We sell toys online under our own brand and want a remote-controlled, programmable toy robot in human form for children's rooms.
Every broken or dead-on-arrival toy costs us the return parcel as well, so it has to travel well.

1. It glides about, turns, dances with moving arms and legs, plays speech and music, and shows expressions with its eyes.
2. It obeys our 38 kHz infrared handset and stores a sequence of commands. It also answers hand gestures before the chest, a touch on the head, and claps.
3. At least 0.15 m/s on hard floors; it must not tip over on a 10° slope.
4. One hour of play per charge from a single 3.7 V lithium cell, at about 1.8 W on average. It charges from our micro-USB lead, whose grip is 10.5 x 7.5 mm with corners rounded to 2 mm.
5. No larger than 280 mm high, 140 mm wide and 105 mm deep, and under 500 g.
6. EN 71-1: 110 N pressed on the head, 90 N pull on a hand or an ear, 0.34 N m twist of the head. Also a 30 N shove against the toe of one foot.
7. Children will force the arms, hands and head round. Nothing may break.
8. In its box it survives a 0.8 m drop.
9. Hair and fingers can't reach gears. The off switch works whatever the software does.
10. Our returns desk can change the battery or a drive with a screwdriver, without soldering.
11. 100,000 a year, at no more than 14 US dollars ex works.

The maker is a contract toy factory with its own toolroom, moulding, metal stamping, blow moulding, ultrasonic welding, sewing, painting, printing and board assembly. Local suppliers offer turned and headed parts, springs, die castings, rubber, motors and packaging.

## Design

**What the child does to it**

I start with the abuse, because play loads are small beside it. The head takes 110 N downward, a hand 90 N away from the shoulder, the neck 0.34 N m, and one toe 30 N. The weight limit of 500 g is only 4.9 N.

**Dancing with two motors**

Real walking is the obvious first idea. Standing on one leg, the body's 4.9 N acts about 29.5 mm beside that leg, so each ankle needs 0.14 N m. With hips, ankles and arms I would be buying at least six servos, which the 14 dollars won't carry. Instead each boot gets one brushed motor and a driven axle with two tyred wheels at the heel, and a free roller at the toe. Driving one boot against the other swings the legs, and the legs swing the arms. Two motors do everything.

The motor is a standard FA-130. Laid across the shin it needs 36.7 mm with its shaft and rear boss, and the shin has 32.8 mm inside. So it stands upright, shaft down, and a crown gear turns the drive through the right angle. Three stages of 8 to 32 teeth give 64:1. At 9,500 rpm the axle turns at 148 rpm, and a 22 mm tyre then runs at 0.17 m/s.

The torque is ample. At 500 g, with half the weight on the tyres and a friction coefficient of 1, each axle can use 2.45 N x 11 mm / 2 = 13 mN m before its tyres slip. Through the gears, the motor gives 32 mN m at its best efficiency and 59 at the bridge's limit of 0.6 A.

The shove sizes the last mesh. If a child leans on the toy so that the tyres grip, 30 N x 11 mm = 0.33 N m comes back through one axle, or 42 N at a tooth. I make this mesh 4.4 mm wide and leave the second at 2.2, since that one sees a quarter of the torque. Every mesh runs acetal on nylon: the motor's pinion and the middle cluster are acetal, the crown gear with its pinion and the axle's gear are nylon. A closed two-piece gearcase keeps hair out.

**Legs that keep the body upright**

A thigh hinged at hip and knee would let the torso flop. I add two acetal links, one before and one behind the thigh's axes and 16 mm apart, so pelvis and boot stay parallel. The links have 0.08 mm of play at each of four joints, and 0.32 / 16 gives a total wobble of 1.15°. One link alone would work against the thigh's looser bearings at half that distance.

A rocker in the pelvis makes the legs swing in opposition, ±12°. Two springs centre it: 3 N at 3.3 mm of compression is 0.91 N/mm, and 2 x 0.91 x 9.5² = 164 N mm per radian. The body above the hips, about 230 g on 28.5 mm thighs, pulls the other way with 64.

Both hips turn on one steel pin of 5 mm. With 110 N on the head, each leg carries 55 N at 12.7 mm outside the frame's cheek. That is 0.70 N m and 57 MPa. A 3 mm pin would bend nearly eight times as far.

**Joints that give way**

A push rod from each thigh turns a crank at the shoulder, and the arm swings about 15°. If the arm were fixed to the crank, every child who forced it would load the rods and hips. So a detent with 24 notches couples them. It should let go at about 60 mN m, either way, which is an estimate to be tested. The wrists turn against an O-ring, and so does the neck.

The neck carries wires, so a lug stops it at 30° each way. The twist of 0.34 N m puts 20 N on the lug's tip, 17 mm out, and 6 MPa at its root. For the pull, the forearm ends in an 11 mm collar behind a 9.5 mm seat in the hand: 90 N on 24 mm² is 3.7 MPa.

**Shells**

At 100,000 a year every hard plastic piece that we make is injection moulded. The shells are ABS, which is cheap, cements well and holds tapping screws. Head and torso have 2 mm walls, the limbs 1.6. The torso parts front and rear in the plane of neck and shoulders, so closing it traps the neck. Limbs part into inner and outer halves, screwed from the inner side. Snap fits would save some of the 55 screws, but the returns desk has to open these shells and close them again.

To save moulds, one ear fits both sides, and so do the gearcase, the wheels and the links.

**Eyes, ears and the one-hour cell**

A graphic display would add a glass panel to the price and to the breakages. I use 54 LEDs behind a smoked polycarbonate visor, each with its own amber light pipe. A copper foil behind the brow senses touch. On the chest, two infrared lamps for gestures stand either side of the receiver, which also hears the handset. An opaque hood keeps their light from reaching it inside. A 28 mm speaker and a microphone sit in the back.

The cell is a 500 mAh pouch, 25 x 6 x 37 mm, rated for 2 A against a peak of 1.6 A. It holds 1.85 Wh, so at 1.8 W it lasts 1.03 hours. The latching power key holds on the transistor that feeds everything, and let out it cuts the supply without asking the controller. The window for the charging plug is 11.6 x 8.4 mm.

Six wires pass through the neck's 16.8 mm bore, and two run down each leg with slack at hip and knee. They turn back through an eye on the gearcase, so they don't flex at their solder. The arms carry none.

**Building it and opening it again**

The drive is closed as a unit and laid in the inner boot half. Thigh, links and leads with their plug follow, then the outer halves. The legs slide onto pins in the pelvis frame, and a washer screw keeps each one there. Rocker and springs go on this frame too, the arms are joined to the thighs by their rods, and the whole goes into the front of the torso. The head follows, the plugs go in with the back held open beside it, and six screws close the toy. No two plugs on the main board are alike.

For a return, the same six screws open the back. The cell sits in front of the pelvis frame, so the head lifts out, four more screws free the frame, and then the cell, already unplugged, peels off its pad. A drive comes out with its lead and plug once the leg is off and open.

**Against the brief**

- Functions, handset and stored commands: the hardware is provided for, though receiver, eye LEDs and chips aren't drawn on the boards; to be tested with the software.
- Speed: 0.17 m/s on paper at 3.7 V, but under 0.15 below about 3.3 V. Play must end there, or the motor needs a faster winding; with a nearly empty cell to be tested.
- Slope: 24.7 mm of half wheelbase under a centre of mass estimated at 103 mm gives 13° if it lies midway. 10° allows it 6.5 mm behind that, and the torso's seam stands 6.3 behind, so its place has to be worked out, then tested.
- One hour at 1.8 W: only 3 % in hand, which ageing soon uses up. It needs a larger cell or a lower draw; to be tested.
- Charging plug: the window leaves about 0.45 mm or more round its grip; the socket behind it isn't drawn, so how deep the plug goes in is to be tested.
- Size: met with the arms down, 250 x 126 x 91 mm; one arm turned back makes it about 116 mm deep, and the other forward 123, beyond the 105. The buyer must say whether posed arms count. Mass: 430 g, estimated.
- 110 N press: the hip pin holds, at 57 MPa of the 300 or more that its steel bears; the neck, the bosses between chest and frame, and the pegs that carry the gearcase are to be tested.
- 90 N pull: the collar holds a pull along the forearm, but one straight away from the shoulder also bends the wrist. The hand stands 16.2 mm outside the middle of the shoulder's bearing, so the arm tips with 1.46 N m. On its 4 mm of full bore alone that is 6 x 1460 / (13 x 4²) = 42 MPa, and ABS yields at about 40. The bearing must be longer, unless the arm's face is shown to take enough of it. Wrist, shoulder and ears are to be tested.
- 0.34 N m twist: the lug holds at 6 MPa; the neck's key in the head and the torso's stop are to be tested.
- 30 N shove: missed, and my first worry. With a tooth form factor of 0.3, the last pinion sees 42 / (4.4 x 0.5 x 0.3) = 64 MPa, about acetal's short-term strength. With nothing in hand, a slip clutch between the axle's gear and its axle, which the model doesn't have, must limit this torque before release. It has to hold the motor's 59 mN m and let go by about 0.15 N m, where the pinion sees 64 x 0.15 / 0.33 = 29 MPa. Its spring has to be worked out, and whether it fits the recess in the axle's gear, 2.4 mm deep and as wide; trials must then show that it keeps its torque as it wears.
- Forced joints and the 0.8 m drop: to be tested, the drop in a box that isn't drawn yet.
- Gears closed in: met; the gearcase leaves 0.1 mm round the axle. Repair without soldering: met with screws, plugs and tape. Hard off switch: the planned circuit gives it, but isn't in the model yet; to be tested.
- Cost: not costed; quotes must be in before moulds are ordered. Two motors, shared moulds and the LED eyes serve it.

I accept some limits. Moves are timed, with no encoder, so headings drift. The hips have no sensor, and the springs level the legs only while both boots roll. The soles clear the floor by 2 mm and the gearcases by 1, so this is no toy for carpets.

design.py (build123d, millimetres) builds the pieces and their assembly, and ends with product, the parts list, where each made piece names the folder of its shop programs. Its other words: bodies: what moves as one, the first standing still; joins: how the copies of a body hold; joints: a tree, each at 0 in the pose drawn; stops: copies that meet at the end of a range; loops: pins that close a linkage; couples: gears, screws, belts and cables; followers: pushed along until they touch; rolls: how it runs on the floor; springs: their two ends; cables: drawn only; order: each copy with the way it comes from, and how far; show: about six seconds of the product at work; along: threaded on before the wire is fixed; bends: pressed aside as the other moves; in_place: wound, tied or threaded where it sits; yearly: how many are made in a year; spec: the ratings, loads, sizes and flows of such a product; drives: what moves each axis; tools: tool points with their payload. Part 1 of 3:

FILE: design.py
"""Remote-controlled toy robot: moulded shells, a geared motor in each boot, legs and arms that swing together.
The handset and the USB lead are separate articles, and are left out."""

import math
from functools import cache

from build123d import *


# Axes. The robot faces -y; its left side is +x, and the right limbs are mirrored.
LEG_X = 29.5
KNEE_Z = 64.5
HIP_Z = 93
THIGH = HIP_Z - KNEE_Z
SPINE_Y = 5  # the torso's seam, the shoulders and the neck stand this far behind the legs
SHOULDER_X = 39
SHOULDER_Z = 60  # above the hips
HEAD_Z = 210
LEG_SWING = 12
NECK_TURN = 30
NOTCHES = 24  # of the shoulder's detent
LEFT_ARM = -360 / NOTCHES

# Mouldings
WALL = 1.6
BIG_WALL = 2  # head and torso
DRAFT = 1
CORE_DRAFT = 0.6
SHUT_OFF = 3  # the lean of a window's edges, along which the halves of a mould shut
COVE, ROOT = WALL / 2, 0.3  # radii where walls meet inside, and at the foot of a rib or pin
PLAY = 0.2  # running fits
GAP = 0.15  # between pieces that lie still
CLOSE_PLAY = 0.08  # of the links on their steel pins
GRIP = 0.08  # press fit of the bushes
LIGHT_GRIP = 0.03  # press fit of steel pins; the crests of their fine knurl add 0.05, but pins are drawn smooth
LEAD_IN = 0.3  # at the mouth of a bore
CEMENT = 0.1  # play of a peg that is set with solvent cement
GROOVE = 0.5  # between the fingers, and behind the toe cap
SKIRT = 1.6  # a skin runs this far past its seam before it is trimmed
LIP = 1.2

# Head, about the neck's axis at the height of the ears
HEAD_RIM = [(0, 40), (10, 39.5), (18, 37.5), (24, 35), (29, 31.8), (32.5, 27.8), (34.7, 22), (36, 12), (36.3, 0), (35.8, -12), (34.5, -20), (32.3, -24.7), (27, -29.6), (21.5, -32.8), (15, -35.3), (8, -36.7), (0, -37)]
HEAD_SEAM = (-6.3, -0.17)  # y at z = 0, and its lean
FACE = dict(pole=(0, -2), crown=-32.5, full=(2.6, 2.1, 3.3))
SKULL = dict(pole=(0, -6), crown=33, full=(3, 1.9, 2.5))
CREST_RIM = [(0, 39.3), (9, 39), (14.5, 37), (20, 31.5), (25, 25), (26, 16), (19, 7), (9, 3), (0, 2)]
CREST = dict(pole=(0, 27), crown=-31.2, full=(2, 4, 3))
VISOR_BROW = [(0, 36.8), (7, 36.6), (11.8, 35.4), (16, 32.2), (21, 27.4)]
VISOR_CHEEK = [(21, 27.4), (26.6, 23.7), (29.6, 17), (30.5, 8), (30.5, -2), (29.8, -10.5), (27, -18), (20.4, -24.2), (10.6, -27.7), (0, -28.5)]
BROW_EDGE = [(0, 19.4), (4.5, 21), (12, 26.8), (21, 27.6), (32, 26)]
FOREHEAD = (25.4, 11, -31.8)  # height, diameter and face of the ringed boss
CREST_SLOT = (3.4, 38.4, -18)  # width, floor and end of the slot in the crest
CHIN_LINE, CHIN_RUN_OUT = [(0, -32.4), (11, -31.5), (21, -28.4), (28, -24), (34, -18)], 0.2  # the crease below the visor is a V groove
EAR_X = 33
EAR_RIM = [(17, 0), (16.3, 10), (13, 18), (6, 22.2), (-2, 22.6), (-10, 22), (-16, 18.5), (-18.6, 10), (-19, 0)]
EAR = dict(pole=(-4, 0), crown=10.2, full=(2.2, 2, 2))
EAR_BASE = (0.5, 2)  # its step and thickness
EAR_WALL, EAR_PEG_X = 2.4, 3.4
EAR_CAP = (6, 6.5, 12.5, 1.2)  # middle, half width, half height, thickness

# Torso, about the middle of the hip axis
TORSO_RIM = [(0, 78), (13, 78), (25, 77.8), (32, 76.6), (35.6, 72), (37.3, 63), (38.5, 45), (38.3, 28), (37, 14), (34, 3), (28, -5.5), (18, -11), (9, -13.2), (0, -13.8)]
CHEST = dict(pole=(0, 48), crown=-31.6, full=(2.8, 4.5, 3.2))
BACK = dict(pole=(0, 45), crown=40, full=(4.5, 6, 3.4))
WAIST_Z = 24.5
LINE, LINE_DEPTH = 0.9, 0.8  # of the styling lines
PANEL = [(-19.2, 81), (-11.2, 48.8), (11.2, 48.8), (19.2, 81)]
PANEL_R = 5
CROTCH_X = 16.6
HIP_ARCH = [(-19, -20), (-19, -3), (-12, 13.9), (SPINE_Y, 14.2), (13, 14), (22, -1), (22, -20)]

# Arm, about the middle of its shoulder face
ARM_SEAM = (7.5, -0.15)
UPPER_RIM = [(0, 12.6), (-6.3, 10.9), (-10.8, 6.3), (-12.3, 0), (-11, -6.5), (-7.6, -12.5), (-6, -19), (-5.5, -27), (-2, -35), (3, -37), (8, -35), (11.5, -27), (12.2, -19), (12.5, -10), (12.5, 0), (10.9, 6.3), (6.3, 10.9)]
UPPER_OUT = dict(pole=(2, -12), crown=21.3, full=(2.2, 2.1, 3.5))
UPPER_IN = dict(pole=(0.5, 0), crown=-1, full=(3.4, 5, 1.7))
SLEEVE_Z = -20
FOREARM_PITCH = 48
WRIST = (13.5, -7, -40.5)
SLEEVE = [(3.2, SLEEVE_Z, 0, 10.3, 9.7, 12.6), (3.1, -24.5, 6, 9.9, 9.2, 11.9), (2, -29.5, 19, 9.5, 8.8, 11), (-0.6, -34, 32, 8.9, 8.4, 9.8), (-3.8, -37.4, 40, 8.4, 8.2, 8.8), (*WRIST[1:], 90 - FOREARM_PITCH, 8.1, 8.1, 8.1)]  # y, z, tilt, half depth, width inward and outward
CAP_AT = (17.3, -0.5, 0.3)
CAP_TILT = 23
CAP_D = 19.5

# Hand, about the wrist; the fingers point along -z
CUFF = [(3, -0.15), (8.9, -0.7), (9.7, -1.3), (9.7, -3.2), (9.1, -3.7), (9.1, -6.6), (9.5, -7), (9.5, -7.8), (7.3, -9.2)]
HAND_SEAM = (0.8, 0.17)
HAND_RIM = [(0, -4), (-5.8, -5), (-8.3, -8.5), (-9.1, -13), (-8, -17.8), (-4.4, -21.2), (0.5, -22), (5, -20.4), (8, -16.8), (8.9, -12.5), (8.1, -8.5), (5.8, -5)]
HAND_BACK = dict(pole=(0, -11), crown=7.8, full=(2.3, 3, 2))
HAND_PALM = dict(pole=(0, -12), crown=-6.6, full=(3, 3, 2.4))
STUD = (-4.9, 7, 10.4)  # along the cuff, across, out to
FINGER_LINES = (-4.2, 0, 4.2)  # thumb and fingers are grooves in one dome
KNUCKLES = -12.5

# Thigh, about the hip axis in the leg's middle plane: z, front, back, width
THIGH_OUT = [(-30, -17.7, 19, 15.9), (-18, -17.2, 19, 14.8), (-8, -15.6, 18, 12.8), (0, -13.8, 16.2, 10), (7, -11.6, 13.8, 7.3), (15, -8.5, 10, 4.6)]
THIGH_IN = 12.5
THIGH_LEDGE = (-14.5, 17.5)  # height, and width below it
THIGH_TOP = 12.5
THIGH_HEM = -27
TONGUE_R, TONGUE_W, TONGUE_DROP = 15, 9, 9
THIGH_PLATES = [[(9.3, -23.8), (9.3, -13.7)], [(10, -8), (5.5, 7)]]  # half width and height, at the lower and the upper edge
PLATE_RISE = (2, 0.8)

# Boot, about the floor under the knee
FOOT_RIM = [(0, -49.5), (10, -47.8), (18.5, -41.5), (24, -31), (26, -17), (26, 0), (25.6, 16), (24, 28), (19, 37), (10, 40.6), (0, 41.3)]
SOLE_Z, WELT_Z, WELT = 2, 13.6, 1.3
INSTEP = dict(pole=(0, -2), crown=37, full=(2.3, 2.5, 2.35))
TOE_CAP = [(-55, 10), (-55, 24.8), (-29, 23.3), (-15, 18), (23, 16), (31, 25), (45, 26), (45, 10)]
SHIN_W, SHIN_TOP, SHIN_FRONT = 18, 58.5, -21.5
SHIN_BACK = [(29, 12), (25, 33), (18.5, 49), (16.5, SHIN_TOP)]
EAR_R = 11
SHIN_PLATE = [(9.3, 30), (9.3, 52), (12.6, 52), (12.6, 57.8)]
ANKLE_Z, ANKLE_R, ANKLE_W = 34, 11, 23
KNEE_W, KNEE_FACE_R = 21.5, 8.3
KNEE_DISH = (6.6, 0.3)  # radius and depth, in the cap

# Tapping screws for plastics, and their bosses
SCREW = 2.2
SHORT, MEDIUM, LONG = 6.5, 8, 9.5
PILOT = 1.8  # at its mouth
CLEAR = 2.4
BOSS = 4.3
WELL = 4.8
WELL_BOSS = 7.4
FLOOR = 1.5  # under a screw's head
SPIGOT = 1  # a limb's bosses enter the wells of its other half
FLANGE_D, FLANGE_T = 7, 0.6  # of the washer-head screws
TOE_SCREW, SHIN_SCREW, CALF_SCREW = (-43, 8.4), (-17, 52.4), (18.2, 39)
BOOT_SCREWS = [TOE_SCREW, SHIN_SCREW, CALF_SCREW, (0, KNEE_Z)]
SHRINK_ROOM = 0.4  # a boot's halves are located at the knee; their other fits are slots that point there, this much longer than wide
THIGH_SCREWS = [(0, -10), (0, 8.2)]
ARM_SCREWS = [(3, -13), (-0.2, -33.5)]
TORSO_SCREWS = [(18.5, 72.6), (31.8, 35), (5.5, -8.6)]
BROW_SCREW, CHIN_SCREW, CHEEK_SCREW = (26.6, 27.4), (17.5, -29.4), (24.8, -23.6)
WELL_LIPS = [(BROW_SCREW, 50, 2), (CHIN_SCREW, -65, 12.2)]  # a well leaves the skull at a slant; its lip ends in a land 0.7 wide: screw, direction, y

# Boot drive
MODULE = 0.5
PINION, WHEEL = 8, 32  # teeth of all three stages, 64 : 1
SHIFT = 0.3  # profile shift, onto the pinions and off the wheels
BACKLASH = 0.1
GATE_POCKET = (5.6, 2.4, 0.7)  # in the cluster gear's face, for the scar of its gate: from the axis, across and deep
GEAR_PLAY = 0.15  # in the bores of the free gears
CENTRES = MODULE * (PINION + WHEEL) / 2 - PLAY / 2  # the teeth push the gears apart by the play of their bores
SHAFT = 2
SHAFT_L, PIN_CHAMFER = 22, 0.2
TYRE_D, TYRE_W, TYRE_T, TYRE_X = 22, 4, 2, 13.2
TYRE_STRETCH, BEAD = 0.8, (1.6, 0.5)  # the wheel's bead lies in a groove of the tyre
TYRE_ROOM = 0.6  # between boot and stretched tyre, for the play of axle and gearcase
CROWN_AT = (4.2, 12.5)
CLUSTER_SLANT = 8
CLUSTER_AT = (CROWN_AT[0] + CENTRES * math.cos(math.radians(CLUSTER_SLANT)), CROWN_AT[1] + CENTRES * math.sin(math.radians(CLUSTER_SLANT)))
AXLE_SLANT = math.degrees(math.asin((TYRE_D / 2 - CLUSTER_AT[1]) / CENTRES))
AXLE_AT = (CLUSTER_AT[0] + CENTRES * math.cos(math.radians(AXLE_SLANT)), TYRE_D / 2)
AXLE_L = 2 * (TYRE_X + TYRE_W)
CROWN_R = (7.6, 8.7)
CROWN_BACK, CLUSTER_X, AXLE_GEAR_X = -3.8, -4.1, -6.8  # faces of the gears, from the motor's axis
FACE_W, PINION_W = 2.2, 2.8
LAST_FACE_W, LAST_PINION_W = 4.4, 5.1  # the last mesh bears the tyres' grip when a child leans on the toy and shoves it
GEAR_SEAT, AXLE_COLLAR = 2.3, (2.8, 0.5)  # the axle gear passes freely over the wheel's knurl, and stops on the collar
HUB_WALL = 2  # of the wheels and the axle gear
MOTOR_D, MOTOR_FLATS, MOTOR_L, MOTOR_SHAFT_L, MOTOR_TABS = 20.1, 15.1, 25, 9.4, 6.6  # the FA-130 can
MOTOR_BOSS, MOTOR_END_BOSS = (6.15, 1.7), (10, 2.3)  # of the FA-130: at the shaft, and on the end cap
MOTOR_Z = 25
MOTOR_PINION = (2, 7)  # from and to, below the can
PINION_COLLAR = (5, 1.5)  # a plain ring that keeps the pinion from splitting
CASE_WALL, CASE_W = 1.2, 12.8
CASE_R = 1.5 * CASE_WALL  # of its outer edges; inside, one wall less
CASE_BOX = [(-6.2, 2), (15, 1), (33.8, 1), (33.8, 19), (23, MOTOR_Z - 1.3), (-6.2, MOTOR_Z - 0.6)]
CASE_SCREWS = [(-7.6, 34), (16.3, 27.6)]
CASE_PEGS = [(-9.2, 10), (25, 25.6)]
CASE_WEB = [(14, 22), (31.5, 18.5), (26.8, 26.8), (16.3, 29)]  # spreads the rear peg's load along the wall
PEG = 2.4
LEAD_EYE, LEAD_BORE = (-6.8, 46), 2.2  # the motor's leads turn back through it, so that they don't flex at their solder
BUSH_D, BUSH_L, BUSH_FLANGE = 3.6, 1, (5, 0.6)
GATE_FLAT = 2  # from the axis: on this flat of the flange the scar of the gate clears the gearcase
BUSH_X = TYRE_X - PLAY - BUSH_FLANGE[1]
ROLLER_D, ROLLER_W, ROLLER_Y, ROLLER_PIN = 12, 16, -26, 40

# Legs and pelvis
HIP_PIN, HIP_PIN_L = 5, 72  # one pin runs through the frame and both halves of both thighs
HIP_BOSS = 8.6
LINK_YS = (-7.5, 8.5)  # a link before and one behind each thigh's axes keep the torso upright
LINK_T, LINK_W, LINK_EYE, LINK_SLEEVE = 2.5, 4, 5.6, 4.6
LINK_SPAN = 2 * (TONGUE_W - WALL - PLAY)
KNEE_PIN_L, PELVIS_PIN, PELVIS_PIN_L = 28, 3, 52
LEVER_R, LEVER_ARC, LEVER_ROOT = 21.5, (28, 113), [(-8, 6), (7.5, 6)]  # its rim is an arc about the hip
LEVER_X = (9, 12.2)  # from the leg's middle
WIRE_EXIT = (-7.6, 8.6)
ROCKER_Z, ROCKER_T, ROCKER_PIVOT = 18, 3, 5.2
BALL, BALL_NECK = 6, 4.4
ROCKER_HUB = (-1.7, 2)
ROCKER_ARM = LEG_X - sum(LEVER_X) / 2
KEEPER_AT, KEEPER_X = (15.7, ROCKER_Z), LEG_X - LEVER_X[0] + GAP  # a washer screw laps over the lever's rim, and keeps the leg on its pins
SPRING_X, SPRING_FROM, SPRING_L, SPRING_FREE = 9.5, 4, 10.7, 14  # two springs press on the rocker with 3 N each
SPRING_D, SPRING_WIRE, SPRING_PEG = 5, 0.45, (3.7, 2)
FRAME_Y, FRAME_T, FRAME_W = -8.5, 1.4, 16.8
FRAME_FOOT, SHELF_Z, FRAME_FRONT, FRAME_BACK = -6.5, 12, -12, 13
CHEEK_T, BAY_WALL = 3.4, 2
SEAT_WALL_TOP = ROCKER_Z + SPRING_D / 2 + 0.5
STAY_X, STAY_T = 13.4, 1.4  # ribs of the torso, before and behind the frame
FRAME_SCREWS = [(17.6, 27), (17.6, 39)]
GUSSET_T, GUSSET_L = 1.5, 24  # above and below the frame's bosses; the lower ones bridge the waist line
CELL = (25, 6, 37)  # high-rate pouch cell 602535, 500 mAh
CELL_Z, TAPE_T, FOAM_R = 5, 1, 2
CELL_PAD = (20, 28, TAPE_T)  # foam tape

# Shoulders and wrists
JOURNAL, CRANK_SEAT, KEY_D, KEY_FLATS = 13, 8, 6, 4.6
JOURNAL_ROOT, BEARING_R = 0.6, 8.8  # the chamfer at its root, and the ring that it runs in
BEARING_X = -4.7  # inner face of the shoulder's bearing
CRANK_X = (BEARING_X - PLAY, -6.4, -10.4)  # back, floor and rim
CRANK_R, CRANK_RING = 12, (8, 10)
NOTCH_DEPTH, NOSE_R, NOSE_PRELOAD = 0.5, 0.9, 0.25  # flanks of 25 degrees, which let go either way at about 0.06 N m
BOW_R, BOW_T = 6.7, 1  # of the detent's spring arms
ROD_X, ROD_T, ROD_PEG = 24, 2.5, (10, 13.5)
ROD_TOP = (SPINE_Y - CRANK_R, SHOULDER_Z)
ROD_L = math.dist(ROD_PEG, ROD_TOP)
PEG_D = 3.6  # of the caps
RING_CORD = 1.5  # of the O-rings that brake neck and wrists
WRIST_D, WRIST_SEAT, WRIST_RING_Z = 7, 9.5, -2.8
HAND_PEGS = [(-4, -12), (4, -12)]

# Neck, from the top of the torso
TORSO_TOP = TORSO_RIM[0][1]
NECK_D, NECK_BORE, NECK_COLLAR, NECK_FLANGE = 21.6, 16.8, 25, 26.4
NECK_RING, NECK_GROOVE, NECK_RING_Z = 19, 19.3, -1.1  # greased, and squeezed by 13 %
HEAD_FLOOR = -32.7
LUG_R, LUG_W, LUG_Z, KEY_W = 17, 6, (-6.4, -3), 4.5

# Chest and back
BUTTON_Z, BUTTON_D, BUTTON_SEAT = 59.8, 12, -28
BUTTON_H, BUTTON_FLANGE = 3.8, (14.6, 1.1)
SENSOR_Z, SENSOR_D, SENSOR_PITCH = 40.3, 7.6, 9.8
BEZEL_Y, BEZEL_FLANGE = -28.5, (9.6, 0.9)
BOARD_T, BOARD_HOLE = 1.2, 2.4
SWITCH_W, SWITCH_BODY, SWITCH_H, SWITCH_TRAVEL = 5.8, 5, 7.5, 1.6  # self-locking push switch 5.8 x 5.8 x 7.5
KEY_PLAY = 0.2  # between button and plunger, so that the switch latches out
BUTTON_STROKE = KEY_PLAY + SWITCH_TRAVEL
CHEST_BOARD_Y, CHEST_BOARD = -21.5, (13.8, 34.5, 66)  # face; half width, from, to
CHEST_SCREW = (10.3, 52)
HOOD_D, HOOD_BORE, HOOD_T = 6.6, 4.2, 1.2  # round the infrared lamps
HOOD_H = 9.9  # from the chest board to the face of its rings
LAMP_D, LAMP_H, LAMP_RIM, LAMP_PITCH = 3, 5.3, (3.8, 1), 2.54  # T-1 lamp
MAIN_BOARD_Y, MAIN_T = 29.1, 1.6
MAIN_BOARD = [(17, 4), (26.5, 13.5), (26.5, 38), (-26.5, 38), (-26.5, 13.5), (-17, 4)]
MAIN_SCREW = (22.5, 22)
USB_Z, USB_WINDOW = 31.5, (11.6, 8.4)  # takes the grip of a USB micro-B plug
CHARGE_LAMP, CHARGE_HOLE = (0, 22), 2  # below the socket
SPEAKER_Z, SPEAKER_Y, SPEAKER_SEAT = 54, 35.5, 2.4
CLAMP_SCREW, CLAMP_Y, CLAMP_W, CLAMP_T = 18.8, 28.5, 8, 2.4
SPEAKER_PAD = (12, CLAMP_W, 3)  # foam, squeezed by a third
MIC_AT, MIC_Y, MIC_BOOT, MIC_FLOOR = (-24.5, 44), 35.5, 8.4, 1.2

# Display
VISOR_T, MASK_T = 1.5, 1.4
VISOR_SKIRT = 1.2
MASK_IN = VISOR_T + GAP
MASK_SEAT, LUG_T, LUG_D = -12.4, 2, 4.6
VISOR_SEAT = MASK_SEAT - 1.4  # the visor's lugs lie under those of the mask
EYE_AT, EYE_TILT, DOT_PITCH, DOT_D = (15.7, 4.5), 3, 2.85, 2.2
PUPIL = [(1, 0), (2, 0), (1, -1), (2, -1)]  # columns outward and rows upward, from the middle of an eye
GRID_HOLE = 1.8  # round each lamp
GUIDE_Y, GUIDE_T, EYE_BOARD_Y = -22.4, 1.2, -20
EYE_BOARD = [(18, -20), (26.2, -9), (26.2, 14), (-26.2, 14), (-26.2, -9), (-18, -20)]
EYE_SCREWS = [(0, 9), (0, -2)]
FOIL_Y, FOIL_Z, FOIL_D, FOIL_T = -26, 27, 9, 0.2
TOUCH_PAD = (5, 10.6)  # on the eye board

# Loudspeaker and microphone, as sold
SPEAKER_D = 28  # outside diameter
SPEAKER_H = 5  # depth over all
SPEAKER_RIM = 2  # width of the gasket on the rim
SPEAKER_RIM_H = 0.6  # gasket thickness
SPEAKER_TRAY = 2.6  # basket depth, rim to floor
SPEAKER_FLOOR = 22  # diameter of the basket's floor
SPEAKER_CUP = 13.5  # magnet cup diameter
SPEAKER_VENT = 2.2  # vents in the floor
ELECTRET_MIC_D = 6  # diameter of the can
ELECTRET_MIC_H = 2.7  # height of the can, without terminals and cloth (0.2)
ELECTRET_MIC_FELT = 4.4  # diameter of the dust cloth
ELECTRET_MIC_PORT = 0.8  # sound hole under the cloth
ELECTRET_MIC_PITCH = 2.2  # between the terminals
ELECTRET_MIC_PAD = 1.3  # solder pad
ELECTRET_MIC_PAD_T = 0.2  # how far the solder stands out behind
ELECTRET_MIC_PIN_D = 0.4  # pin diameter (a capsule without pins: within the solder)
ELECTRET_MIC_PIN_L = 0.2  # how far the pins stand out behind (without pins: the solder's height)

# JST plugs and sockets: place on the board, pins and series. No two on the main board are alike, and the cell has a series of its own.
PH = dict(name="PH", pitch=2, ends=1.9, deep=4.5, high=6, mated=8)
XH = dict(name="XH", pitch=2.5, ends=2.4, deep=5.75, high=7, mated=9.8)
MAIN_SOCKETS = {"left": (21.8, 28.4, 2, PH), "right": (13.4, 28.4, 3, PH), "sound": (-20.4, 28.4, 4, PH), "chest": (13.5, 34.6, 6, PH), "head": (-14.2, 34.6, 7, PH), "cell": (-10.2, 28, 2, XH)}
CHEST_SOCKET, EYE_SOCKET = (0, 51, 6, PH), (0, -16.5, 6, PH)


FAR = 120


def rise(angle):
    return math.tan(math.radians(angle))


def spot(axis, u, v, h):
    """The point h along the axis; u and v are the two other coordinates, in the order x, y, z."""
    return Vector(*{"x": (h, u, v), "y": (u, h, v), "z": (u, v, h)}[axis])


def both_sides(half):
    """A closed outline from its half at +u."""
    return [*half, *((-u, v) for u, v in half[-2:0:-1])]


def inset(points, by):
    """A polygon with every side moved inward."""
    turn = math.copysign(1, sum(a[0] * b[1] - a[1] * b[0] for a, b in zip(points, points[1:] + points[:1])))
    moved = []
    for before, here, after in zip(points[-1:] + points[:-1], points, points[1:] + points[:1]):
        a, b = (Vector(*here) - Vector(*before)).normalized(), (Vector(*after) - Vector(*here)).normalized()
        step = (a + b) * (turn * by / (1 + a.dot(b)))
        moved.append((here[0] - step.Y, here[1] + step.X))
    return moved


def evenly(rim, by=0.0, count=40):
    """Points at even steps on the smooth curve through a rim, moved inward."""
    curve = Edge.make_spline([Vector(*p) for p in rim], periodic=True)
    return inset([tuple(curve.position_at(k / count))[:2] for k in range(count)], by)


def ring(points):
    return Wire([Edge.make_spline(points, periodic=True, parameters=list(range(len(points) + 1)))])


def dome(axis, rim, seam, pole, crown, full, wall=0.0, count=40):
    """Half a sculpted body, lofted along the axis from its rim on the seam to its crown over the pole.
    seam: its place at v = 0 and its lean. full: how square it is sideways, upward and downward (2 is an ellipse).
    With wall: the room inside. Every section lies within the one before, so it has draft all over."""
    points, way = evenly(rim, wall, count), math.copysign(1, crown - seam[0])
    crown -= way * wall
    depth, mean = abs(crown - seam[0] - seam[1] * pole[1]), sum(full) / 3
    levels = [-(SKIRT + 0.3 * wall) / depth, *(1 - (1 - t) ** mean for t in (0.04, 0.1, 0.17, 0.25, 0.34, 0.44, 0.55, 0.66, 0.77, 0.87, 0.95))]
    with BuildPart() as body:
        sections = []
        for g in levels:
            section = []
            for u, v in points:
                du, dv = u - pole[0], v - pole[1]
                reach = math.hypot(du, dv)
                n = full[0] + ((full[1] if dv > 0 else full[2]) - full[0]) * (dv / reach) ** 2
                size = (1 - max(g, 0) ** n) ** (1 / n) * (1 - g * depth * rise(2 * DRAFT) / reach)
                v = pole[1] + dv * size
                section.append(spot(axis, pole[0] + du * size, v, (seam[0] + seam[1] * v) * (1 - g) + crown * g))
            sections.append(Face(ring(section)))
        loft(sections)
    return body.part


def prism(axis, points, start, end, draft=0.0, radius=0.0):
    """A polygon drawn out along the axis; it narrows from start to end by the draft. radius rounds its corners."""
    with BuildPart() as body:
        with BuildSketch(Plane(spot(axis, 0, 0, start), spot(axis, 1, 0, 0), spot(axis, 0, 0, -1 if axis == "y" else 1))) as outline:
            Polygon(*points, align=None)
            if radius:
                fillet(outline.vertices(), radius)
        face = outline.sketch.face()
        if face.normal_at().dot(spot(axis, 0, 0, end - start)) < 0:
            face = -face
        extrude(face, abs(end - start), taper=draft)
    return body.part


def slab(axis, us, vs, start, end, draft=0.0, radius=0.0):
    return prism(axis, [(us[0], vs[0]), (us[1], vs[0]), (us[1], vs[1]), (us[0], vs[1])], start, end, draft, radius)


def turned(axis, at, profile):
    """A round body about a line along the axis; profile: (radius, place) from one end to the other."""
    u, v = at
    corners = [spot(axis, u, v, profile[0][1]), *(spot(axis, u + 0.6 * r, v + 0.8 * r, h) for r, h in profile if r), spot(axis, u, v, profile[-1][1])]
    with BuildPart() as body:
        revolve(Face(Wire.make_polygon(corners)), Axis(corners[0], spot(axis, 0, 0, 1)))
    return body.part


def post(axis, at, d, tip, root, draft=CORE_DRAFT):
    """A boss, peg or core pin: d across at its tip, and wider toward its root."""
    return turned(axis, at, [(d / 2, tip), (d / 2 + abs(root - tip) * rise(draft), root)])


def peg(axis, at, d, tip, root):
    """A post with a lead-in at its tip."""
    lead = tip + math.copysign(0.4, root - tip)
    return turned(axis, at, [(d / 2 - 0.35, tip), (d / 2 + 0.4 * rise(CORE_DRAFT), lead), (d / 2 + abs(root - tip) * rise(CORE_DRAFT), root)])


def beyond(axis, seam, way, shift=0.0):
    """All that lies on one side of a seam."""
    corners = [spot(axis, u, v, seam[0] + seam[1] * v + shift) for u, v in ((-FAR, -FAR), (FAR, -FAR), (FAR, FAR), (-FAR, FAR))]
    return Solid.extrude(Face(Wire.make_polygon(corners)), spot(axis, 0, 0, way * FAR))


def mirrored(shape, plane=Plane.YZ):
    with BuildPart() as other:
        add(shape.mirror(plane))
    return other.part


def pair(shape):
    return [shape, shape.mirror(Plane.YZ)]


def left_and_right(*places):
    return [(way * x, z) for x, z in places for way in (1, -1)]


def oval(axis, at, radii, start, end, draft=0.0):
    """An elliptical peg that narrows from start to end."""
    less = abs(end - start) * rise(draft)
    with BuildPart() as body:
        for h, by in ((start, 0), (end, less)):
            with BuildSketch(Plane(spot(axis, *at, h), spot(axis, 1, 0, 0), spot(axis, 0, 0, 1))):
                Ellipse(radii[0] - by, radii[1] - by)
        loft(ruled=True)
    return body.part


def bore(axis, at, d, mouth, floor):
    """A hole for a steel pin, with its lead-in."""
    way = math.copysign(1, floor - mouth)
    return turned(axis, at, [(d / 2 + LEAD_IN + 0.05, mouth - way * 0.05), (d / 2, mouth + way * LEAD_IN), (d / 2, floor)])


def pilot(axis, at, mouth, floor):
    """The cored hole for a tapping screw, with its lead-in."""
    way = math.copysign(1, floor - mouth)
    return turned(axis, at, [(CLEAR / 2, mouth - way * 0.05), (PILOT / 2, mouth + way * 0.4), (PILOT / 2 - abs(floor - mouth) * rise(CORE_DRAFT), floor)])


def well(axis, at, meet, out, socket=2.0):
    """The well for a screw's head, its hole, and the socket for the boss of the other half."""
    way = math.copysign(1, out - meet)
    seat = meet + way * FLOOR
    mouth = [(BOSS / 2 + 0.15, meet - way * socket), (BOSS / 2 + 0.08, meet), (CLEAR / 2, meet)] if socket else [(CLEAR / 2, meet - way)]
    return turned(axis, at, [*mouth, (CLEAR / 2, seat), (WELL / 2, seat), (WELL / 2 + abs(out - seat) * rise(CORE_DRAFT), out)])


def half_shell(skin, room, trim, pads=(), bosses=(), holes=()):
    """A moulded half: its skin less the room inside and all that lies past the seam. Pads end at the seam; bosses may pass it."""
    with BuildPart() as hollow:
        add(room)
        if pads:
            add(pads, mode=Mode.SUBTRACT)
        add(trim)
        if bosses:
            add(bosses, mode=Mode.SUBTRACT)
    with BuildPart() as shell:
        add(skin)
        add(hollow.part, mode=Mode.SUBTRACT)
        for group in holes:
            add(group, mode=Mode.SUBTRACT)
    return shell.part


def lipped_seam(rim, seam, side, breaks):
    """What is trimmed off a half of head or torso: the rear half keeps a lip, and the front half gets a rebate for it."""
    by, deep = (BIG_WALL / 2 + 0.05, LIP) if side > 0 else (BIG_WALL / 2 - 0.05, LIP + PLAY)
    outline = Face(ring([Vector(x, seam[0] + seam[1] * z + 0.5, z) for x, z in evenly(both_sides(rim), by, 64)]))
    with BuildPart() as lip:
        extrude(outline, deep + 0.5, dir=(0, -1, 0))
        grow = side * 0.1
        add([slab("y", (xs[0] - grow, xs[1] + grow), (zs[0] - grow, zs[1] + grow), -30, 30) for xs, zs in breaks], mode=Mode.SUBTRACT)
    with BuildPart() as trim:
        add(beyond("y", seam, -side))
        add(lip.part, mode=Mode.SUBTRACT if side > 0 else Mode.ADD)
    return trim.part


# The skin: each link's outer body; with a wall, the room inside it. side: -1 is the front or inner half, 1 the rear or outer one.
@cache
def head_dome(side, wall=0.0):
    return dome("y", both_sides(HEAD_RIM), HEAD_SEAM, wall=wall, **(FACE if side < 0 else SKULL))


@cache
def face_body(wall=0.0):
    """The face with the crest over it, whose lower edge is the brow."""
    edge = [(x, z + wall) for x, z in BROW_EDGE]
    with BuildPart() as body:
        add(dome("y", both_sides(CREST_RIM), (HEAD_SEAM[0] - 3, HEAD_SEAM[1]), wall=wall, count=28, **CREST))
        add(prism("y", [*edge, (edge[-1][0], -10), (-edge[-1][0], -10), *((-x, z) for x, z in edge[:0:-1])], -34, 0, 2 * DRAFT), mode=Mode.SUBTRACT)
        add(head_dome(-1, wall))
    return body.part


@cache
def head_body(side, wall=0.0):
    """With flats for the ears."""
    x, lean = EAR_X - wall, side * rise(DRAFT)
    with BuildPart() as body:
        add(face_body(wall) if side < 0 else head_dome(side, wall))
        add(pair(prism("z", [(x + 40 * lean, HEAD_SEAM[0] - 40), (x - 40 * lean, HEAD_SEAM[0] + 40), (50, 40), (50, -50)], -50, 50)), mode=Mode.SUBTRACT)
    return body.part


@cache
def visor_prism(by, back):
    """The visor's outline, moved inward, from y = back out through the face."""
    with BuildPart() as body:
        for y in (back, FACE["crown"] - 3):
            points = both_sides(VISOR_BROW + VISOR_CHEEK[1:])
            points = inset(points, by + (HEAD_SEAM[0] - y) * rise(DRAFT))
            corner = len(VISOR_BROW) - 1
            with BuildSketch(Plane.XZ.offset(-y)):
                with BuildLine():
                    Spline(points[-corner:] + points[: corner + 1])
                    Spline(points[corner : 1 - corner])
                make_face()
        loft(ruled=True)
    return body.part


@cache
def ear_body(wall=0.0):
    return dome("x", ear_rim(), (0, 0), wall=wall, count=28, **EAR)


def ear_rim():
    return [*EAR_RIM, *((y, -z) for y, z in EAR_RIM[-2:0:-1])]


@cache
def torso_body(side, wall=0.0):
    return dome("y", both_sides(TORSO_RIM), (SPINE_Y, 0), wall=wall, count=56, **(CHEST if side < 0 else BACK))


@cache
def hip_arches():
    wide = CROTCH_X + 20 * rise(CORE_DRAFT)
    crotch = prism("z", [(0, SPINE_Y - 40), (wide, SPINE_Y - 40), (2 * CROTCH_X - wide, SPINE_Y), (wide, SPINE_Y + 40), (0, SPINE_Y + 40)], -30, 30)
    return pair(prism("x", HIP_ARCH, CROTCH_X - 0.5, 45, -DRAFT, 9) - crotch)


@cache
def styling_lines(side):
    """The waist line, and the line round the chest panel."""
    with BuildPart() as lines:
        add(slab("y", (-45, 45), (WAIST_Z - LINE / 2, WAIST_Z + LINE / 2), SPINE_Y - side * 3, side * 45, -CORE_DRAFT * (side > 0)))
        if side < 0:
            add(prism("y", inset(PANEL, -LINE / 2), -22.5, -35, radius=PANEL_R + LINE / 2) - prism("y", inset(PANEL, LINE / 2), -21, -36, radius=PANEL_R - LINE / 2))
        add(torso_body(side, LINE_DEPTH), mode=Mode.SUBTRACT)
    return lines.part


def arm_seam(z):
    return ARM_SEAM[0] + ARM_SEAM[1] * z


def sleeve_body(side, wall=0.0):
    """The bent forearm: ovals whose front and back lie on the seam."""
    with BuildPart() as body:
        sections = []
        for k, (y, z, tilt, deep, *widths) in enumerate(SLEEVE):
            c, s = math.cos(math.radians(tilt)), math.sin(math.radians(tilt))
            end, points = (k == 0) - (k == len(SLEEVE) - 1), []
            for turn in (step * math.pi / 6 for step in range(12)):
                r, out = (deep - wall) * math.sin(turn), -(widths[side > 0] - wall) * math.cos(turn)
                along = end * (wall + out * rise(DRAFT))
                points.append(Vector(arm_seam(z - r * s - along * c) + side * out, y + r * c - along * s, z - r * s - along * c))
            sections.append(Face(ring(points)))
        loft(sections)
    return body.part


def cap_place():
    return Location(CAP_AT, (0, -CAP_TILT, 0))


@cache
def arm_body(side, wall=0.0):
    with BuildPart() as body:
        add(dome("x", UPPER_RIM, ARM_SEAM, wall=wall, count=32, **(UPPER_IN if side < 0 else UPPER_OUT)))
        add(beyond("z", (SLEEVE_Z - 1 - 2 * wall, 0), -1), mode=Mode.SUBTRACT)
        add(sleeve_body(side, wall))
        add(beyond("x", (wall, 0), -1) if side < 0 else cap_place() * beyond("x", (-wall, 0), 1), mode=Mode.SUBTRACT)
    return body.part


def wrist_place():
    return Location(WRIST, (FOREARM_PITCH - 90, 0, 0))


@cache
def hand_body(side, wall=0.0):
    with BuildPart() as body:
        add(dome("x", HAND_RIM, HAND_SEAM, wall=wall, count=24, **(HAND_PALM if side < 0 else HAND_BACK)))
        if not wall:
            add(Rot(0, 0, 90 + 90 * side) * turned("z", (0, 0), CUFF))
        if not wall and side > 0:
            add(turned("x", (0, STUD[0]), [(STUD[1] / 2 + 0.1, 7), (STUD[1] / 2, STUD[2] - 0.5), (STUD[1] / 2 - 0.5, STUD[2])]))
    return body.part


def thigh_loft(width, wall, swell=0.0):
    """The thigh's half at +x: a crowned front and back with round corners. width: a fixed one in place of the outer side's."""
    with BuildPart() as body:
        for z, front, back, wide in THIGH_OUT:
            wide, front, back = (width or wide) - wall, front + wall - swell, back - wall
            with BuildSketch(Plane.XY.offset(z)) as section:
                Polygon((-SKIRT, front - SKIRT * rise(5)), (wide, front + wide * rise(5)), (wide, back - wide * rise(5)), (-SKIRT, back + SKIRT * rise(5)), align=None)
                fillet(section.vertices().group_by(Axis.X)[-1], 3.2 - wall)
        loft()
    return body.part


@cache
def thigh_body(side, wall=0.0):
    """Both halves are drawn toward +x; the inner one is mirrored afterwards."""
    knee = (0, -THIGH)
    with BuildPart() as crop:
        add(turned("x", (0, 0), [(THIGH_TOP - wall + 0.1, -3), (THIGH_TOP - wall - 0.3, 20)]))
        add(prism("x", inset([(-30, THIGH_HEM), (-30, -8), (-6, 11), (6, 11), (30, -8), (30, THIGH_HEM + 3), (0, THIGH_HEM)], wall), -3, 20, DRAFT))
    with BuildPart() as body:
        add(thigh_loft(THIGH_LEDGE[1] if side < 0 else None, wall))
        for ((low_x, low), (high_x, high)), swell in zip(THIGH_PLATES, PLATE_RISE) if not wall else ():
            add(thigh_loft(THIGH_LEDGE[1], 0, swell) & prism("y", [(-3, low - 0.3), (low_x, low), (high_x, high), (-3, high + 0.3)], -8, -25))
        add(crop.part, mode=Mode.INTERSECT)
        if side < 0:
            ledge = [(-30, THIGH_LEDGE[0]), (4, THIGH_LEDGE[0]), (30, THIGH_LEDGE[0] - 5), (30, 30), (-30, 30)]
            add(prism("x", inset(ledge, -wall), THIGH_IN - wall, 25, -DRAFT), mode=Mode.SUBTRACT)
        add(post("x", knee, 2 * (EAR_R + 1 + wall), TONGUE_W - wall, 25, DRAFT), mode=Mode.SUBTRACT)
        add(tongue(wall))
    return body.part


def tongue(wall):
    r, w = TONGUE_R - wall, TONGUE_W - wall
    with BuildPart() as body:
        add(turned("x", (0, -THIGH), [(r, -SKIRT), (r - 0.2, w - 1), (r - 1.2, w)]))
        add(slab("x", (-30, 30), (-60, -THIGH - TONGUE_DROP + wall), -3, 20, -DRAFT), mode=Mode.SUBTRACT)
    return body.part


def foot_rim(first):
    """The sole's outline, begun at a point on the side that is trimmed off."""
    points = both_sides(FOOT_RIM)
    return points[-first:] + points[:-first]


def shin_body(wall):
    """The shin with its ear for the knee."""
    with BuildPart() as body:
        with BuildSketch(Plane.YZ.offset(-SKIRT)):
            Polygon(*inset([(SHIN_FRONT - 2, SHIN_BACK[0][1]), *SHIN_BACK, (SHIN_FRONT - 2, SHIN_TOP)], wall), align=None)
            with Locations((0, KNEE_Z)):
                Circle(EAR_R + 0.3 - wall)
        extrude(amount=SHIN_W + SKIRT - wall, taper=DRAFT)
        if wall == WALL:
            fillet(body.faces().sort_by(Axis.X)[-1].edges(), COVE)
        with BuildSketch(Plane.XY.offset(SOLE_Z)) as plan:
            Polygon(*inset([(-4, SHIN_FRONT - 0.3), (SHIN_W + 0.2, SHIN_FRONT + 1.6), (SHIN_W + 0.2, 40), (-4, 40)], wall), align=None)
            fillet(plan.vertices().group_by(Axis.X)[-1].sort_by(Axis.Y)[0], 4.5 - wall)
        extrude(amount=HIP_Z, mode=Mode.INTERSECT)
    return body.part


@cache
def boot_body(wall=0.0):
    """Half a boot toward +x: welt, instep, toe cap and shin."""
    with BuildPart() as welt:
        rows = [(SOLE_Z - 1, wall), (WELT_Z - 1 - wall, wall), (WELT_Z + 0.6 - wall / 2, wall + WELT + 1.2)]
        loft([Face(ring([Vector(x, y, z) for x, y in evenly(foot_rim(3), by, 40)])) for z, by in rows], ruled=True)
    instep = dict(axis="z", seam=(WELT_Z - 1.5, 0), count=36, **INSTEP)
    with BuildPart() as body:
        add(dome(rim=foot_rim(5), wall=wall + WELT + GROOVE, **instep))
        if not wall:
            add(dome(rim=foot_rim(7), wall=WELT - 0.2, **instep) & prism("x", TOE_CAP, -3, 30, DRAFT))
        add(welt.part)
        add(shin_body(wall))
        add(prism("y", [(-30, -5), (30, -5), (30, SOLE_Z + wall + 30 * rise(DRAFT)), (-30, SOLE_Z + wall - 30 * rise(DRAFT))], -60, 60), mode=Mode.SUBTRACT)
        if wall == WALL:
            fillet(body.faces().sort_by(Axis.Z)[0].edges(), COVE)
        if not wall:
            add(shin_plate())
        add(turned("x", (0, ANKLE_Z), [(ANKLE_R - wall, SHIN_W - 3), (ANKLE_R - wall - 0.4, ANKLE_W - 2.4 - wall / 2), (ANKLE_R - wall - 2.6, ANKLE_W - wall)]))
    return body.part


def shin_plate():
    with BuildPart() as plate:
        add(prism("y", [(-SKIRT, SHIN_PLATE[0][1]), *SHIN_PLATE, (-SKIRT, SHIN_PLATE[-1][1] + 0.2)], SHIN_FRONT + 2, SHIN_FRONT - 3))
        add(prism("z", [(-4, SHIN_FRONT - 1.5), (20, SHIN_FRONT + 0.3), (20, -30), (-4, -30)], 20, 70), mode=Mode.SUBTRACT)
    return plate.part


# Boots. Both halves are drawn toward +x, and mirrored where they face -x.
def wheel_well():
    """Follows the tyre as it sits stretched on its rim."""
    with BuildPart() as room:
        add(post("x", AXLE_AT, TYRE_D + TYRE_STRETCH + 2 * TYRE_ROOM, TYRE_X + TYRE_W + TYRE_ROOM, -2, DRAFT))
        fillet(room.faces().sort_by(Axis.X)[-1].edges(), COVE + TYRE_ROOM)
    return room.part


def boot_openings():
    """For the tongue of the thigh, the gearcase, the wheels and the roller."""
    front, back = CASE_BOX[0][0] - GAP, CASE_BOX[2][0] + GAP
    return [
        post("x", (0, KNEE_Z), 2 * TONGUE_R + 0.7, TONGUE_W + 0.4, -3, SHUT_OFF),
        slab("x", (front, back), (-2, 4.7), CASE_W + 0.3, -3, -SHUT_OFF),
        slab("x", (AXLE_AT[0] - 9.3, AXLE_AT[0] + 9.3), (-1.5, 4.2), TYRE_X + TYRE_W + 0.7, -2.5, -SHUT_OFF),
        wheel_well(),
        slab("x", (ROLLER_Y - 6.8, ROLLER_Y + 6.8), (-2, 4), ROLLER_W / 2 + 0.3, -3, -SHUT_OFF),
    ]

def knee_slot(at, wide, tip, root, draft=CORE_DRAFT):
    """An oblong hole or boss that points at the knee: it holds the halves in line, and lets them shrink unequally."""
    with BuildPart() as slot:
        with BuildSketch(Plane.YZ.offset(tip)):
            with Locations(at):
                SlotOverall(wide + SHRINK_ROOM, wide, rotation=math.degrees(math.atan2(KNEE_Z - at[1], -at[0])))
        extrude(amount=root - tip, taper=-draft)
    return slot.part


def sole_rib_feet(half):
    """Where the rib under the gearcase's front peg stands on the sole."""
    y, floor = CASE_PEGS[0][0], SOLE_Z + WALL
    return half.edges().filter_by_position(Axis.Y, y - WALL, y + WALL).filter_by_position(Axis.Z, floor, floor + 2 * ROOT).sort_by(SortBy.LENGTH)[-2:]


@cache
def boot_half(side):
    knee, roller, out = (0, KNEE_Z), (ROLLER_Y, ROLLER_D / 2), FOOT_RIM[5][0] + 2
    links, ear = [(y, KNEE_Z) for y in LINK_YS], TONGUE_W + 0.6
    lug = CASE_WALL + 0.3 + GAP
    with BuildPart() as skin:
        add(boot_body())
        if side < 0:
            add(turned("x", knee, [(EAR_R - 0.3, SHIN_W - 0.5), (KNEE_FACE_R, KNEE_W)]))
    with BuildPart() as room:
        add(boot_body(WALL))
        if side < 0:
            add(turned("x", knee, [(EAR_R - 2, SHIN_W - 2), (KNEE_FACE_R - 0.9, KNEE_W - WALL)]))
        add(boot_openings())
    pads = [*(post("x", at, LINK_SLEEVE, ear, out) for at in links), post("x", roller, 5, ROLLER_W / 2 + 0.4, out)]
    pads += [post("x", at, BOSS, lug, out) if side < 0 else knee_slot(at, BOSS, lug, out) for at in CASE_PEGS]
    pads.append(slab("x", (ROLLER_Y - 1.7, ROLLER_Y + 1.7), (1, ROLLER_D / 2), out, ROLLER_W / 2 + 0.6, CORE_DRAFT))
    pads.append(slab("x", LINK_YS, (KNEE_Z - 1, KNEE_Z + 1), out, ear + 0.2, CORE_DRAFT))
    pads += [slab("x", (y - 1, y + 1), sorted((z, to)), out, lug + 0.3, CORE_DRAFT) for (y, z), to in zip(CASE_PEGS, (1, ANKLE_Z))]
    holes = [bore("x", at, SHAFT + (-LIGHT_GRIP if side < 0 else 0.05), ear, KNEE_PIN_L / 2 + (0 if side < 0 else 0.3)) for at in links]
    holes.append(post("x", roller, SHAFT + PLAY / 2, ROLLER_PIN / 2 + 0.3, ROLLER_W / 2))
    marks = [turned("x", (0, ANKLE_Z), [(6.2, ANKLE_W + 1), (5.8, ANKLE_W - 0.4)]) - turned("x", (0, ANKLE_Z), [(4.8, ANKLE_W + 2), (5.3, ANKLE_W - 1)])]
    if side < 0:
        pads += [post("x", at, WELL_BOSS, -3, out) for at in BOOT_SCREWS]
        pads += [slab("x", (y - 1.5, y + 1.5), zs, out, -3, CORE_DRAFT) for y, zs in ((TOE_SCREW[0], (1, TOE_SCREW[1])), (SHIN_SCREW[0], (SHIN_SCREW[1], SHIN_TOP + 1)))]
        holes += [well("x", at, SPIGOT, out, 2 if at == knee else 0) for at in BOOT_SCREWS]
        sockets = [knee_slot(at, BOSS + GAP, SPIGOT, -1, 2 * DRAFT) + knee_slot(at, CLEAR + 0.02, 0, SPIGOT + FLOOR + 1, 0) for at in BOOT_SCREWS if at != knee]
        marks.append(turned("x", knee, [(5.6, KNEE_W + 1), (5.2, KNEE_W - 0.4)]))
        with BuildPart() as half:
            add(half_shell(skin.part, room.part, beyond("x", (0, 0), -1), pads, holes=[sockets, holes, marks]))
            add([peg("x", at, PEG - 0.12, -5, lug + 1) for at in CASE_PEGS])
            fillet(sole_rib_feet(half), ROOT)
            fillet(half.edges().filter_by_position(Axis.X, KNEE_W - WALL - 0.05, KNEE_W - WALL + 0.05).filter_by_position(Axis.Z, KNEE_Z - KNEE_FACE_R, KNEE_Z + KNEE_FACE_R), ROOT)
        return half.part
    pads += [post("x", knee, WELL_BOSS, -3, out), slab("x", (CALF_SCREW[0], CALF_SCREW[0] + 8), (CALF_SCREW[1] - 1.6, CALF_SCREW[1] + 1.6), out, -0.5, CORE_DRAFT)]
    bosses = [post("x", at, BOSS, -SPIGOT, 1 if at == knee else out) for at in BOOT_SCREWS]
    holes += [pilot("x", at, -SPIGOT, deep) for at, deep in zip(BOOT_SCREWS, (9, 9, 9, 7.5))] + [post("x", knee, BOSS - 0.1, TONGUE_W, out)]
    holes += [knee_slot(at, PEG - 0.05, 8, 0) for at in CASE_PEGS]
    with BuildPart() as half:
        add(half_shell(skin.part, room.part, beyond("x", (0, 0), -1), pads, bosses, [holes, marks]))
        fillet(sole_rib_feet(half), ROOT)
    return half.part


def make_boot_left_outer():
    return boot_half(1)


def make_boot_left_inner():
    return mirrored(boot_half(-1))


def make_boot_right_outer():
    return mirrored(boot_half(1))


def make_boot_right_inner():
    return boot_half(-1)


def make_knee_cap():
    high, (dish, deep) = KNEE_W - SHIN_W, KNEE_DISH
    with BuildPart() as cap:
        with BuildSketch(Plane.XZ):
            Polygon((0, high - deep), (dish - deep, high - deep), (dish, high), (KNEE_FACE_R, high), (EAR_R - 0.2, 0.7), (EAR_R - 0.1, 0), (EAR_R - 1.6, 0), (KNEE_FACE_R - 0.7, high - WALL), (0, high - WALL), align=None)
        revolve(axis=Axis.Z)
        add(peg("z", (0, 0), BOSS - CEMENT, -5, high - 1))
        add(post("z", (0, 0), 1.9, high - WALL, -6), mode=Mode.SUBTRACT)
    return cap.part


# Thighs
def swing_slots(pin, centre_z, start, end):
    """The slots in which the ends of the links swing; their ends are the stops of the leg."""
    with BuildPart() as slots:
        with BuildSketch(Plane.YZ.offset(start)):
            for y in LINK_YS:
                turn = LEG_SWING - math.degrees(PLAY / 2 / abs(y))
                with BuildLine(mode=Mode.PRIVATE) as path:
                    CenterArc((0, centre_z), abs(y), 180 * (y < 0) - turn, 2 * turn)
                SlotArc(path.line.edge(), pin + PLAY)
        extrude(amount=end - start)
    return slots.part


def lever_plate(start, end, draft, by=0.0):
    """The sector on top of a thigh, which carries the fork for the rocker and the peg for the push rod."""
    rim = [((LEVER_R - by) * math.cos(a), (LEVER_R - by) * math.sin(a)) for a in map(math.radians, (LEVER_ARC[0] + 3 * by, sum(LEVER_ARC) / 2, LEVER_ARC[1] - 3 * by))]
    with BuildPart() as plate:
        with BuildSketch(Plane.YZ.offset(start)) as outline:
            with BuildLine():
                ThreePointArc(*rim)
                Polyline(rim[-1], *((y - math.copysign(by, y), z + by) for y, z in LEVER_ROOT), rim[0])
            make_face()
            fillet(outline.vertices(), 1.2)
        face = outline.sketch.face()
        extrude(face if face.normal_at().X * (end - start) > 0 else -face, abs(end - start), taper=draft)
    return plate.part


def thigh_openings():
    return [slab("x", (-9.4, 9.4), (-THIGH - TONGUE_DROP - 2, -THIGH - TONGUE_DROP + WALL + 0.3), TONGUE_W - WALL - 0.2, -3, -SHUT_OFF), post("x", WIRE_EXIT, 5.4, 1.6, -3, 3)]


@cache
def thigh_half(side):
    out = THIGH_LEDGE[1] + 2
    with BuildPart() as room:
        add(thigh_body(side, WALL))
        add(thigh_openings())
    holes = [post("x", (0, -THIGH), WELL_BOSS + 0.2 + PLAY, TONGUE_W + 1, 0, 0), swing_slots(SHAFT, -THIGH, 1, TONGUE_W + 1)]
    pads = [post("x", (0, 0), HIP_BOSS, PLAY, out)]
    if side > 0:
        bosses = [post("x", at, BOSS, -SPIGOT, out) for at in THIGH_SCREWS]
        holes += [pilot("x", at, -SPIGOT, deep) for at, deep in zip(THIGH_SCREWS, (8, 4.9))] + [post("x", (0, 0), HIP_PIN + PLAY, HIP_PIN_L / 2 - LEG_X + 0.6, 0)]
        return half_shell(thigh_body(side), room.part, beyond("x", (0, 0), -1), pads, bosses, [holes])
    rod_face, rod_tip, fork = LEG_X - ROD_X + PLAY, LEG_X - ROD_X - ROD_T - PLAY, (BALL + PLAY) / 2
    with BuildPart() as lever:
        add(lever_plate(*LEVER_X, DRAFT))
        add(slab("x", (-fork, fork), (ROCKER_Z - 2.8, 30), 0, out, radius=1), mode=Mode.SUBTRACT)
        add(prism("x", both_sides([(0, LEVER_R - 4.6), (fork + 2.4, LEVER_R + 0.9), (0, LEVER_R + 2)]), 0, out), mode=Mode.SUBTRACT)
        add([post("x", ROD_PEG, BOSS + 1.3, rod_face, LEVER_X[0] + 1), post("x", ROD_PEG, BOSS, rod_tip, rod_face + 0.5, 0)])
        add(post("x", (0, 0), 2 * THIGH_TOP + 0.5, -SKIRT + 0.2, LEVER_X[0] + 0.5, DRAFT) & lever_plate(10, -3, DRAFT, 0.2))
    with BuildPart() as skin:
        add(thigh_body(side))
        add(lever.part)
    (_, low), (_, high) = THIGH_SCREWS
    pads += [post("x", at, WELL_BOSS, -3, out) for at in THIGH_SCREWS]
    pads += [slab("x", (-wide, wide), zs, out, 2 * PLAY, CORE_DRAFT) for wide, zs in ((2.6, (3, high - 2.7)), (1, (low + 2.7, -3)))]
    r, land = (HIP_PIN + PLAY / 2) / 2, THIGH_IN - 2.5
    holes.append(turned("x", (0, 0), [(r + LEAD_IN + 0.05, THIGH_IN + 0.05), (r, THIGH_IN - LEAD_IN), (r, land), (r + land * rise(CORE_DRAFT), 0)]))
    holes += [swing_slots(LINK_EYE, 0, 5, THIGH_IN + 1), pilot("x", ROD_PEG, rod_tip, rod_tip + SHORT + 0.8), *(well("x", at, SPIGOT, out) for at in THIGH_SCREWS)]
    return half_shell(skin.part, room.part, beyond("x", (0, 0), -1), pads, holes=[holes])


def make_thigh_left_outer():
    return thigh_half(1)


def make_thigh_left_inner():
    return mirrored(thigh_half(-1))


def make_thigh_right_outer():
    return mirrored(thigh_half(1))


def make_thigh_right_inner():
    return thigh_half(-1)


def bar_with_eyes(length, width, eyes, bores, thick):
    """A flat link from the origin along +y."""
    with BuildPart() as link:
        with BuildSketch():
            with Locations((0, length / 2)):
                Rectangle(width, length)
            for y, eye, bore in zip((0, length), eyes, bores):
                with Locations((0, y)):
                    Circle(eye / 2)
                    Circle(bore / 2, mode=Mode.SUBTRACT)
        extrude(amount=thick)
    return link.part


def make_leg_link():
    """The sleeve at the knee keeps it in its plane. The hub at the hip reaches out through the thigh's slot, where it is seen and guided onto its pin."""
    mouth, knee, hip = LINK_SPAN / 2 - THIGH_IN, (0, 0), (0, THIGH)
    r = (PELVIS_PIN + CLOSE_PLAY) / 2
    with BuildPart() as link:
        with BuildSketch():
            with Locations((0, THIGH / 2)):
                Rectangle(LINK_W, THIGH)
            with Locations(knee, hip):
                Circle(LINK_EYE / 2 + 0.1)
        extrude(amount=LINK_T)
        add([post("z", knee, LINK_SLEEVE, LINK_SPAN, LINK_T - 0.5), post("z", hip, LINK_EYE, mouth, 0.5)])
        add([bore("z", knee, SHAFT + CLOSE_PLAY, 0, LINK_SPAN), post("z", knee, SHAFT + 2 * PLAY, LINK_T + 1.5, LINK_SPAN + 1)], mode=Mode.SUBTRACT)
        add(turned("z", hip, [(r + 0.6, mouth - 0.1), (r, mouth + 1.1), (r, LINK_T + 1)]), mode=Mode.SUBTRACT)
    return link.part


# Boot drive
def spur(teeth, start, end):
    """Involute teeth of 20 degrees about z, the first toward +x."""
    shift, addendum = (SHIFT, 0.9) if teeth == PINION else (-SHIFT, 1)
    pitch, angle = MODULE * teeth / 2, math.radians(20)
    base, tip, root = pitch * math.cos(angle), pitch + MODULE * (addendum + shift), pitch - MODULE * (1.25 - shift)
    involute = lambda a: math.tan(a) - a
    half = lambda r: (MODULE * (math.pi / 2 + 2 * shift * math.tan(angle)) - BACKLASH * 0.75) / (2 * pitch) + involute(angle) - involute(math.acos(min(base / r, 1)))
    with BuildPart() as gear:
        with BuildSketch(Plane.XY.offset(start)):
            with BuildLine():
                for k in range(teeth):
                    at = lambda r, way, step=0: (r * math.cos(a := 2 * math.pi * (k + step) / teeth + way * half(r)), r * math.sin(a))
                    for way in (-1, 1):
                        low = max(base, root)
                        if low > root:
                            Line(at(root, way), at(low, way))
                        ThreePointArc(at(low, way), at((low + tip) / 2, way), at(tip, way))
                    Line(at(tip, -1), at(tip, 1))
                    Line(at(root, 1), at(root, -1, 1))
            make_face()
        extrude(amount=end - start)
    return gear.part


def make_motor_pinion():
    collar, thick = PINION_COLLAR
    with BuildPart() as pinion:
        Cylinder(collar / 2, thick, align=(Align.CENTER, Align.CENTER, Align.MIN))
        add(spur(PINION, thick, MOTOR_PINION[1] - MOTOR_PINION[0]))
        add(bore("z", (0, 0), SHAFT - LIGHT_GRIP, 0, MOTOR_PINION[1]), mode=Mode.SUBTRACT)
    return pinion.part


def make_crown_gear():
    """On its back, z = 0, stands the pinion; the crown points to +z."""
    pitch = -MODULE * (PINION / 2 + SHIFT) - CROWN_BACK + PLAY / 4
    root, tip = pitch - 1.2 * MODULE, pitch + MODULE
    half = lambda z: MODULE * math.pi / 4 - BACKLASH - (z - pitch) * rise(20)
    with BuildPart() as gear:
        Cylinder(CROWN_R[1], root, align=(Align.CENTER, Align.CENTER, Align.MIN))
        with BuildSketch(Plane.YZ.offset(CROWN_R[0])):
            Polygon((-half(root - 0.1), root - 0.1), (half(root - 0.1), root - 0.1), (half(tip), tip), (-half(tip), tip), align=None)
        tooth = extrude(amount=CROWN_R[1] - CROWN_R[0] - 0.05, mode=Mode.PRIVATE)
        with PolarLocations(0, WHEEL):
            add(tooth)
        add(post("z", (0, 0), 4.2, -CROWN_BACK, root - 0.2))
        add(spur(PINION, -PINION_W, 0))
        Cylinder((SHAFT + GEAR_PLAY) / 2, 20, mode=Mode.SUBTRACT)
    return gear.part


def make_cluster_gear():
    out, across, deep = GATE_POCKET
    with BuildPart() as gear:
        add(spur(WHEEL, -FACE_W, 0))
        add(spur(PINION, -FACE_W - LAST_PINION_W, -FACE_W))
        add(post("z", (out, 0), across, -deep, 1, SHUT_OFF), mode=Mode.SUBTRACT)
        Cylinder((SHAFT + GEAR_PLAY) / 2, 20, mode=Mode.SUBTRACT)
    return gear.part


def make_axle_gear():
    """A wide rim and a hub, on a web at z = 0."""
    hub, rim = GEAR_SEAT / 2 + HUB_WALL, MODULE * WHEEL / 2 - 2.4
    with BuildPart() as gear:
        add(spur(WHEEL, -LAST_FACE_W, 0))
        with BuildSketch(Plane.XZ):
            Polygon((hub, -LAST_FACE_W), (rim, -LAST_FACE_W), (rim - 0.1, -HUB_WALL), (hub + 0.1, -HUB_WALL), align=None)
        revolve(axis=Axis.Z, mode=Mode.SUBTRACT)
        Cylinder((GEAR_SEAT - LIGHT_GRIP) / 2, 20, mode=Mode.SUBTRACT)
    return gear.part


def pin_profile(length, d=SHAFT):
    r, point = d / 2, PIN_CHAMFER * d / SHAFT
    return [(0, 0), (r - point, 0), (r, point), (r, length - point), (r - point, length), (0, length)]


def axle_profile():
    r, seat, (collar, thick), face = SHAFT / 2, GEAR_SEAT / 2, AXLE_COLLAR, AXLE_L / 2 + AXLE_GEAR_X
    start, ends = face - LAST_FACE_W, pin_profile(AXLE_L)
    return [*ends[:3], (r, start), (seat, start + LEAD_IN), (seat, face), (collar / 2, face), (collar / 2, face + thick), (r, face + thick + LEAD_IN), *ends[3:]]


def dowel(profile):
    with BuildPart() as pin:
        with BuildSketch(Plane.XZ):
            Polygon(*profile, align=None)
        revolve(axis=Axis.Z)
    return pin.part


def make_gear_shaft():
    return dowel(pin_profile(SHAFT_L))


def make_axle():
    return dowel(axle_profile())


def make_knee_pin():
    return dowel(pin_profile(KNEE_PIN_L))


def make_roller_pin():
    return dowel(pin_profile(ROLLER_PIN))


def make_pelvis_pin():
    return dowel(pin_profile(PELVIS_PIN_L, PELVIS_PIN))


def make_hip_pin():
    return dowel(pin_profile(HIP_PIN_L, HIP_PIN))
